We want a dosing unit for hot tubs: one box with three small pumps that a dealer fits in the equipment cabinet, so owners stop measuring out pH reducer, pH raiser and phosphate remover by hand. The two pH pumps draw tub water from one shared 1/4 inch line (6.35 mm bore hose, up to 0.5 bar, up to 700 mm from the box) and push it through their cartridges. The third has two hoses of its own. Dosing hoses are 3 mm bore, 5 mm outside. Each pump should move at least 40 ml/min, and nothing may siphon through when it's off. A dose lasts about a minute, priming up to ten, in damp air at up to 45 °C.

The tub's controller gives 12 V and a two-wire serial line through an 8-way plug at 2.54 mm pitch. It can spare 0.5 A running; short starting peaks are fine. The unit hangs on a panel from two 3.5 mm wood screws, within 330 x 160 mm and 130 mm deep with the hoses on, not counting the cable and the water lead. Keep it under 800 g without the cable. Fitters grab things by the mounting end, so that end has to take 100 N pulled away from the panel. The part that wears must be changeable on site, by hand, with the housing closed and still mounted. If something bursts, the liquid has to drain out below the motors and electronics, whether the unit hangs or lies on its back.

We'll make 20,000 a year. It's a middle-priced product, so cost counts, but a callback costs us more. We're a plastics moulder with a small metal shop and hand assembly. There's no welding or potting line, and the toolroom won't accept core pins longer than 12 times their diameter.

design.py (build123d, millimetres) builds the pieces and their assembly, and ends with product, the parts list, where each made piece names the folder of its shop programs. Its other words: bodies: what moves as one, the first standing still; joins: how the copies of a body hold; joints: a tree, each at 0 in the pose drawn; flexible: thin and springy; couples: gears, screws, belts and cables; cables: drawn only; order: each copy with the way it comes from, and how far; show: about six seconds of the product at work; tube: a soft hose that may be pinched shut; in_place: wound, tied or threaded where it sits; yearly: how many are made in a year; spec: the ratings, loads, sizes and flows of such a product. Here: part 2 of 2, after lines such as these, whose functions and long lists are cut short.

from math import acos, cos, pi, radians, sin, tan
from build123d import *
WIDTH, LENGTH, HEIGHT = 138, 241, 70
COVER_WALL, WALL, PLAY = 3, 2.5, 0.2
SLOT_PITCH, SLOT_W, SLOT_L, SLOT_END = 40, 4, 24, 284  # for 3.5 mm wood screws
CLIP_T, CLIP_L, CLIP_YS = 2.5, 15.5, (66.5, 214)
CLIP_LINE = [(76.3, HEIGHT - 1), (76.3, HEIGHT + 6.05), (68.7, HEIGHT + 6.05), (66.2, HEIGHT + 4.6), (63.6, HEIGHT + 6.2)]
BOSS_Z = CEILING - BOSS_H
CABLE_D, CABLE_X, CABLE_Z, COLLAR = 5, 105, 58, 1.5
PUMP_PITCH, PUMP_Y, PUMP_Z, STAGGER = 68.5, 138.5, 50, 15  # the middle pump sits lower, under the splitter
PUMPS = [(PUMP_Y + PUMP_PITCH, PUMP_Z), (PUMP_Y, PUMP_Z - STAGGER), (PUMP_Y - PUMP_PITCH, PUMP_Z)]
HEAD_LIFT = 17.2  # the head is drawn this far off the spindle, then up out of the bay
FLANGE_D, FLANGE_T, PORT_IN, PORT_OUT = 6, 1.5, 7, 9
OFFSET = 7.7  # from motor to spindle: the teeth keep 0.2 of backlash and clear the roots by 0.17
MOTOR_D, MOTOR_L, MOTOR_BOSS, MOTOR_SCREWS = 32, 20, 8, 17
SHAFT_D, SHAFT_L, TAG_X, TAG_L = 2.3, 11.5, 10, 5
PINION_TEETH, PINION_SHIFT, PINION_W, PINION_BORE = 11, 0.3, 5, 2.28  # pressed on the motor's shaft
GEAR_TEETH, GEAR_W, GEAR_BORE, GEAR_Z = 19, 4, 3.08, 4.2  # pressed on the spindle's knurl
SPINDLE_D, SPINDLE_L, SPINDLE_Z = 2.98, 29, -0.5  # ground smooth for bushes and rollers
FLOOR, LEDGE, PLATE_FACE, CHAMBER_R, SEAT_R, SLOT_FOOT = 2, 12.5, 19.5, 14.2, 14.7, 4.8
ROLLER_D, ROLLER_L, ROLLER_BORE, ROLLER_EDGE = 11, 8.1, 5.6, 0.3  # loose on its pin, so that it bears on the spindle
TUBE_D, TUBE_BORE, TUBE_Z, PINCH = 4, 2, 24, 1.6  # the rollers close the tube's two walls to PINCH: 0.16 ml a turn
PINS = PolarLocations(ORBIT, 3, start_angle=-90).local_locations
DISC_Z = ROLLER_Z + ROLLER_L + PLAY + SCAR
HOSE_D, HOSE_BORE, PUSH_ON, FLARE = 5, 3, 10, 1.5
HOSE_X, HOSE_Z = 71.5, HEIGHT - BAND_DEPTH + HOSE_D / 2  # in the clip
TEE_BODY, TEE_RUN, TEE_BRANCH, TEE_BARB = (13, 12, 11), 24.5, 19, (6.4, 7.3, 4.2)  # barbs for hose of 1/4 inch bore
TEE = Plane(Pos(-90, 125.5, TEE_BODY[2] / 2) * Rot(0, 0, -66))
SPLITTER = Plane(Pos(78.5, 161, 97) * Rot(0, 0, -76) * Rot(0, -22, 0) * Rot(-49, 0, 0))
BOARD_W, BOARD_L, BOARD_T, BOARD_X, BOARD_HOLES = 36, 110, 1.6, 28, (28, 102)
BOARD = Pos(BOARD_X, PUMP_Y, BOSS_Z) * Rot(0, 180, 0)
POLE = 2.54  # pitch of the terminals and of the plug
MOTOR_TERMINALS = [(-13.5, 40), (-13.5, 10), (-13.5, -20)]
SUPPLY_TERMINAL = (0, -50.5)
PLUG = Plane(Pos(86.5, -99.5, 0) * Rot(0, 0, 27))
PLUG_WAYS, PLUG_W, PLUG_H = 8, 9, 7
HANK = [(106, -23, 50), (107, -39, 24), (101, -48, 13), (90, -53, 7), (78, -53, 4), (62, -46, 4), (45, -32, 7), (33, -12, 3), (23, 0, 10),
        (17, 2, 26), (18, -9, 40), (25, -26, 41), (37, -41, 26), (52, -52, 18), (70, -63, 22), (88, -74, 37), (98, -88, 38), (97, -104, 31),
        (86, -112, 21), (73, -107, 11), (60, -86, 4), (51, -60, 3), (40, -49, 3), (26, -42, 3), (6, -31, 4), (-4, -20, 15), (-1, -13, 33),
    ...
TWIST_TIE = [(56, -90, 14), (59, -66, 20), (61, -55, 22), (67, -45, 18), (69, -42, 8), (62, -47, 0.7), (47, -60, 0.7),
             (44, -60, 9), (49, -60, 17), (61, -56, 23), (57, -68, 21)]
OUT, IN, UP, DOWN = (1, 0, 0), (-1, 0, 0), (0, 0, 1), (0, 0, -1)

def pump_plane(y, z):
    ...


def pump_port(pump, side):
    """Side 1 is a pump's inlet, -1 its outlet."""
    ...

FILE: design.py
def run(*points, first=None, last=None):
    """A cable through points, each headed from the one before it to the one after."""
    points = [Vector(p) for p in points]
    ways = [(points[min(k + 1, len(points) - 1)] - points[max(k - 1, 0)]).normalized() for k in range(len(points))]
    return [["frame", p, way] for p, way in zip(points, [first or ways[0], *ways[1:-1], last or ways[-1]])]


def on(place, *point):
    return (place * Pos(*point)).position


def numbered(name, numbers):
    return [f"{name}-{n}" for n in numbers]


JACKET_END = (BOARD_X, PUMP_Y - BOARD_L / 2 - 18, BOSS_Z - 5)

SLACK = [(33, 42, 46), (43, 25, 24), (62, 22, 7), (84, 31, 10), (96, 38, 32), (101, 34, 47), (104, 23, 56)]  # lets the chassis lie beside the cover to be wired
EXIT, AWAY = [(CABLE_X, y, CABLE_Z) for y in (8, -6)], (0, -1, 0)  # the cable runs straight through the wall and both its ties
WIRE_Z = BOARD_T + 2.5  # the terminals' wire entries
cables = [
    {"d": CABLE_D, "finish": "#9a918c plastic", "through": run(JACKET_END, *SLACK, EXIT[0], first=AWAY, last=AWAY) + run(EXIT[1], *HANK, first=AWAY)},
    {"d": 1.4, "finish": "black plastic", "through": run(*TWIST_TIE)}]
for k, (colour, way) in enumerate([("red", 0), ("black", 7), ("white", 1), ("green", 5)]):  # 12 V, ground, A, B
    cables += [{"d": 1.3, "finish": f"{colour} plastic", "through": through} for through in (
        run(Vector(JACKET_END) - Vector(k - 1.5, 0, 0) * 0.7, on(BOARD, SUPPLY_TERMINAL[0] + (k - 1.5) * POLE, SUPPLY_TERMINAL[1], WIRE_Z), first=(0, 1, 0), last=(0, 1, 0)),
        run(HANK[-1], on(PLUG.location, (way - 3.5) * POLE, 1, PLUG_H - 2.5), first=-PLUG.y_dir, last=-PLUG.y_dir))]
for at, (x, y) in zip(PUMPS, MOTOR_TERMINALS):
    for colour, side in (("red", 1), ("black", -1)):
        tag = on(pump_plane(*at).location, side * TAG_X, -OFFSET, -WALL - MOTOR_L - TAG_L)
        cables.append({"d": 1.3, "finish": f"{colour} plastic", "through": run(tag, on(BOARD, x, y + side * POLE / 2, WIRE_Z), first=(-1, 0, 0), last=(-1, 0, 0))})

CARRIER_RATIO = SPINDLE_D / (2 * (SPINDLE_D + ROLLER_D))  # 5200 rpm under load turn the carrier at 320 rpm: 50 ml/min
bodies, joints, couples, joins, pump_steps = {"frame": ["Cover-1"]}, [], [], [], []
for n, at in enumerate(PUMPS, 1):
    place, pair, three = pump_plane(*at).location, (2 * n - 1, 2 * n), (3 * n - 2, 3 * n - 1, 3 * n)
    bodies |= {f"motor {n}": [f"Motor shaft-{n}", f"Pinion-{n}"], f"spindle {n}": [f"Spindle-{n}", f"Gear-{n}"], f"carrier {n}": [f"Carrier-{n}"]}
    joints += [{"name": f"{name} {n}", "type": "hinge", "on": "frame", "moves": f"{name} {n}", "at": on(place, 0, y, z), "axis": OUT}
               for name, y, z in (("motor", -OFFSET, -WALL), ("spindle", 0, PLATE_FACE), ("carrier", 0, DISC_Z))]
    couples += [{"follows": f"spindle {n}", "drive": f"motor {n}", "ratio": -PINION_TEETH / GEAR_TEETH, "between": [f"Gear-{n}", f"Pinion-{n}"]},
                {"follows": f"carrier {n}", "drive": f"spindle {n}", "ratio": CARRIER_RATIO, "friction": True, "planet": True, "between": [f"Roller-{three[0]}", f"Spindle-{n}"]}]
    for k, pin in zip(three, PINS):
        bodies[f"roller {k}"] = [f"Roller-{k}"]
        joints.append({"name": f"roller {k}", "type": "hinge", "on": f"carrier {n}", "moves": f"roller {k}", "at": on(place * pin, 0, 0, TUBE_Z), "axis": OUT})
        couples.append({"follows": f"roller {k}", "drive": f"spindle {n}", "ratio": (CARRIER_RATIO - 1) * SPINDLE_D / ROLLER_D, "friction": True, "planet": True,
                        "between": [f"Roller-{k}", f"Spindle-{n}"]})  # only while the tube presses it; between the legs it idles
    joins += [[f"Pinion-{n}", f"Motor shaft-{n}", "press"], [f"Gear-{n}", f"Spindle-{n}", "press"], [f"Head-{n}", f"Holder-{n}", "snap"],
              [f"Bush-{pair[0]}", f"Holder-{n}", "press"], [f"Bush-{pair[1]}", f"Plate-{n}", "press"], [f"Plate-{n}", f"Holder-{n}", "press"],
              [f"Plate-{n}", f"Holder-{n}", "snap"]]
    joins += [[f"Motor screw-{k}", f"Motor-{n}", "glue"] for k in pair]  # thread locker
    joins += [[f"Port barb-{k}", f"Pump tube-{n}", "press"] for k in pair]  # the tube is stretched over the barb
    joins += [[f"Tube tie-{k}", f"Pump tube-{n}", "clamp"] for k in pair]
    pump_steps += [
        {"group": f"drive {n}", "steps": [{"put": [f"Motor-{n}", f"Motor shaft-{n}"]}, {"put": [f"Pinion-{n}"], "from": OUT, "travel": 10}]},
        {"group": f"gear {n}", "steps": [{"put": [f"Spindle-{n}"]}, {"put": [f"Gear-{n}"], "from": OUT, "travel": 26}]},
        {"group": f"plate {n}", "steps": [{"put": [f"Plate-{n}"]}, {"put": [f"Bush-{pair[1]}"], "from": IN, "travel": 8}]},
        {"group": f"tube {n}", "steps": [{"put": [f"Pump tube-{n}"]},
                                         *[{"put": [f"Port barb-{k}"], "from": pump_port(n - 1, side).z_dir, "travel": 10} for k, side in zip(pair, (1, -1))],
                                         {"put": numbered("Tube tie", pair), "in_place": "tied"}]},
        {"group": f"rotor {n}", "steps": [{"put": [f"Carrier-{n}"]}, {"put": numbered("Roller", three), "from": IN, "travel": 12}]},
        {"group": f"head {n}", "steps": [{"put": [f"Head-{n}"]}, {"put": [f"@tube {n}"], "from": IN, "travel": 20},
                                         {"put": [f"@rotor {n}"], "from": IN, "travel": 25}]},  # pressed in with a twist, its axle into the pilot
        {"group": f"pump {n}", "steps": [
            {"put": [f"Holder-{n}"]}, {"put": [f"Bush-{pair[0]}"], "from": OUT, "travel": 20}, {"put": [f"@drive {n}"], "from": IN, "travel": 20},
            {"put": numbered("Motor screw", pair), "from": OUT, "travel": 25}, {"put": [f"@gear {n}"], "from": OUT, "travel": 20},
            {"put": [f"@plate {n}"], "from": OUT, "travel": 30}]}]

MOTOR = "small brushed DC motor 520, 12 V 3.6 W, 5200 rpm"  # at 4.5 N mm and 0.3 A; stalled it takes 1.1 A
HOSE = {"material": "PVC", "finish": "clear", "flexible": True, "tube": HOSE_D}
TIE = {"bought": "cable tie 2.5 x 100, nylon, 80 N", "material": "pa66", "grams": 0.3, "flexible": True}
OFF_WHITE, CREAM = "#efe3d2 plastic", "#f3dcb8 plastic"
product = {
    "name": "Three-pump dosing unit",
    "yearly": 20000,
    "pieces": {
        "Cover": {"folder": "cover", "material": "ABS", "finish": "#a39a97 plastic"},
        "Chassis": {"folder": "chassis", "material": "ABS", "finish": "black plastic"},
        "Board": {"folder": "board", "material": "FR4", "finish": "green plastic"},
        "Holder": {"folder": "holder", "material": "PBT-GF30", "finish": "#e9e2d8 plastic"},
        "Head": {"folder": "head", "material": "acetal (POM)", "finish": OFF_WHITE},
        "Plate": {"folder": "plate", "material": "PBT-GF30", "finish": OFF_WHITE},
        "Carrier": {"folder": "carrier", "material": "PA6", "finish": OFF_WHITE},
        "Roller": {"folder": "roller", "material": "acetal (POM)", "finish": "white plastic"},
        "Gear": {"folder": "gear", "material": "acetal (POM)", "finish": "white plastic"},
        "Pinion": {"folder": "pinion", "material": "brass C360", "finish": "brass"},
        "Spindle": {"folder": "spindle", "material": "stainless steel 316", "finish": "stainless steel"},
        "Port barb": {"folder": "port_barb", "material": "PP", "finish": OFF_WHITE},
        "Splitter": {"folder": "splitter", "material": "PP", "finish": CREAM},
        "Tee": {"folder": "tee", "material": "PP", "finish": CREAM},
        "Label": {"folder": "label", "material": "PET", "finish": "white plastic"},
        "Motor": {"bought": MOTOR, "material": "steel", "finish": "zinc steel", "grams": 45,
                  "threads": [{"male": False, "d": 2.5, "pitch": 0.45, "from": [x, 0, 0], "to": [x, 0, -3.5]} for x in (-MOTOR_SCREWS / 2, MOTOR_SCREWS / 2)]},

        "Motor shaft": {"bought": MOTOR, "material": "stainless steel 420", "finish": "stainless steel", "grams": 0.6},  # the motor is ordered with this shaft, for damp air and the brass pinion
        "Bush": {"bought": "sintered bronze bush 3 x 6 x 4", "material": "sintered bronze SINT-A50, oil-soaked", "finish": "bronze", "grams": 0.56},  # ordered with synthetic oil for 130 C, as in motors
        "Pump tube": {"bought": "two-stop pump tube 2 x 4, wall +-0.05, Santoprene (PP and EPDM)", "material": "TPE", "finish": "#ecd3ac rubber", "grams": 1, "flexible": True, "tube": TUBE_D},
        "Water hose": {"bought": "soft PVC hose 3 x 5", "grams": 14, **HOSE},
        "Short hose": {"bought": "soft PVC hose 3 x 5, short", "grams": 0.7, **HOSE},
        "Long hose": {"bought": "soft PVC hose 3 x 5, long", "grams": 1.4, **HOSE},
        "Cap": {"bought": "vinyl end cap 3.5 x 12", "material": "soft PVC", "finish": "black plastic", "grams": 0.3, "flexible": True},
        "Flag": {"bought": "self-adhesive flag label 6.5 x 57", "material": "PET", "finish": "#f7f3df plastic", "grams": 0.1, "flexible": True},
        "Tube tie": {**TIE, "finish": OFF_WHITE},
        "Cable tie": {**TIE, "finish": "black plastic"},
        "Plug": {"bought": "insulation-displacement plug, 8 ways, pitch 2.54, 22 AWG", "material": "pa66", "finish": "#d8321e plastic", "grams": 2},
        "Motor screw": {"bought": "ISO7045 M2.5x5", "finish": "stainless steel"},
        "Pump screw": {"bought": "TAPPING 2.9x13", "finish": "stainless steel"},
        "Cover screw": {"bought": "TAPPING 2.9x13", "finish": "stainless steel"},
        "Board screw": {"bought": "TAPPING 2.9x13", "finish": "stainless steel"},
        "Insert": {"bought": "INSERT M3x4", "finish": "brass"},
        "Bay screw": {"bought": "ISO7045 M3x8", "material": "stainless steel", "finish": "blackened steel"}},  # Bay screw: ordered with a nylon patch (DIN 267-28), and driven dry
    "bodies": bodies, "joints": joints, "couples": couples, "cables": cables,
    "joins": [*joins,  # caps and hoses hold by their stretch over the barbs' ridges
              *[[f"Cap-{n}", f"Port barb-{k}", "press"] for n, k in enumerate((1, 2, 4, 6), 1)],
              ["Short hose-1", "Port barb-3", "press"], ["Long hose-1", "Port barb-5", "press"], ["Water hose-1", "Tee-1", "press"],
              *[[f"{name} hose-1", "Splitter-1", "press"] for name in ("Water", "Short", "Long")],
              ["Flag-1", "Water hose-1", "glue"], ["Label-1", "Chassis-1", "glue"],
              ["Insert-1", "Cover-1", "press"]],  # melted in
    "order": [
        *pump_steps,
        {"group": "works", "steps": [
            {"put": ["Chassis-1"]}, *[{"put": [f"@pump {n}"], "from": OUT, "travel": 90} for n in (1, 2, 3)],
            {"put": numbered("Pump screw", range(1, 7)), "from": IN, "travel": 95},
            {"put": ["Board-1"], "from": DOWN, "travel": 65}, {"put": numbered("Board screw", range(1, 5)), "from": DOWN, "travel": 65}]},
        {"put": ["Cover-1"]}, {"put": ["Insert-1"], "from": UP, "travel": 70},
        {"put": numbered("Cable tie", (1, 2)), "in_place": "tied"},  # once the cable is through its hole and wired to the board
        {"put": ["@works"], "from": UP, "travel": 75},
        {"put": numbered("Cover screw", (1, 2, 3)), "from": DOWN, "travel": 70}, {"put": ["Bay screw-1"], "from": UP, "travel": 70},
        *[{"put": [f"@head {n}"], "path": [[HEAD_LIFT, 0, 0], [0, 0, HEIGHT]]} for n in (1, 2, 3)],  # the way of a tube change, too
        {"put": ["Label-1"], "from": UP, "travel": 10},
        *[{"put": [f"Cap-{n}"], "from": pump_port(k, side).z_dir, "travel": 12} for n, (k, side) in enumerate([(0, 1), (0, -1), (1, -1), (2, -1)], 1)],
        {"put": ["Short hose-1"], "from": pump_port(1, 1).z_dir, "travel": 12},
        {"put": ["Splitter-1"], "from": -SPLITTER.y_dir, "travel": 15},
        {"put": ["Long hose-1"], "in_place": "threaded"},  # bent by hand and pushed on one barb after the other
        {"put": ["Water hose-1"], "in_place": "threaded"},  # pushed on the splitter and snapped under its clip
        {"put": ["Tee-1"], "from": -TEE.y_dir, "travel": 16},
        {"put": ["Flag-1"], "in_place": "wound"},  # folded round the hose and stuck to itself
        {"put": ["Plug-1"], "from": UP, "travel": 20}],  # the cable's cores are pressed into it, and the hank is tied round it
    "spec": {"volts": 12, "watts": 10.8, "grams": 670,
             "work": [{"drive": f"motor {n}", "by": "motor", "out": f"carrier {n}", "newtons": 30, "rated": 4.5} for n in (1, 2, 3)],  # N mm, as a roller enters the tube
             "loads": [*[{"in": f"Pump tube-{n}", "bar": 0.5} for n in (1, 2, 3)],
                       {"on": "Chassis-1", "newtons": 100, "way": UP, "at": [WIDTH / 2, SLOT_END, 0]},  # a hand on the tab's end
                       {"on": "Chassis-1", "newtons": 50, "way": DOWN, "at": [HOSE_X, CLIP_YS[0], CLIP_LINE[1][1] + CLIP_T / 2]}],  # a thumb on the empty clip
             "flows": [{"of": "water", "bar": 0.5, "in": on(TEE.location, TEE_RUN - 1, 0, 0), "out": on(TEE.location, 1 - TEE_RUN, 0, 0), "bore": 3.5},
                       *[{"of": "water", "bar": 0.5, "in": on(TEE.location, TEE_RUN - 1, 0, 0), "out": on(pump_port(k, 1).location, 0, 0, -PORT_IN - FLARE), "bore": 1}
                         for k in (1, 2)]]},  # to the pumps' inlets; from there the rollers carry it to the outlets, and one always holds the tube shut
    "show": [{"move": {f"motor {n}": 5800}, "seconds": 2, "steady": True} for n in (1, 2, 3)],
}
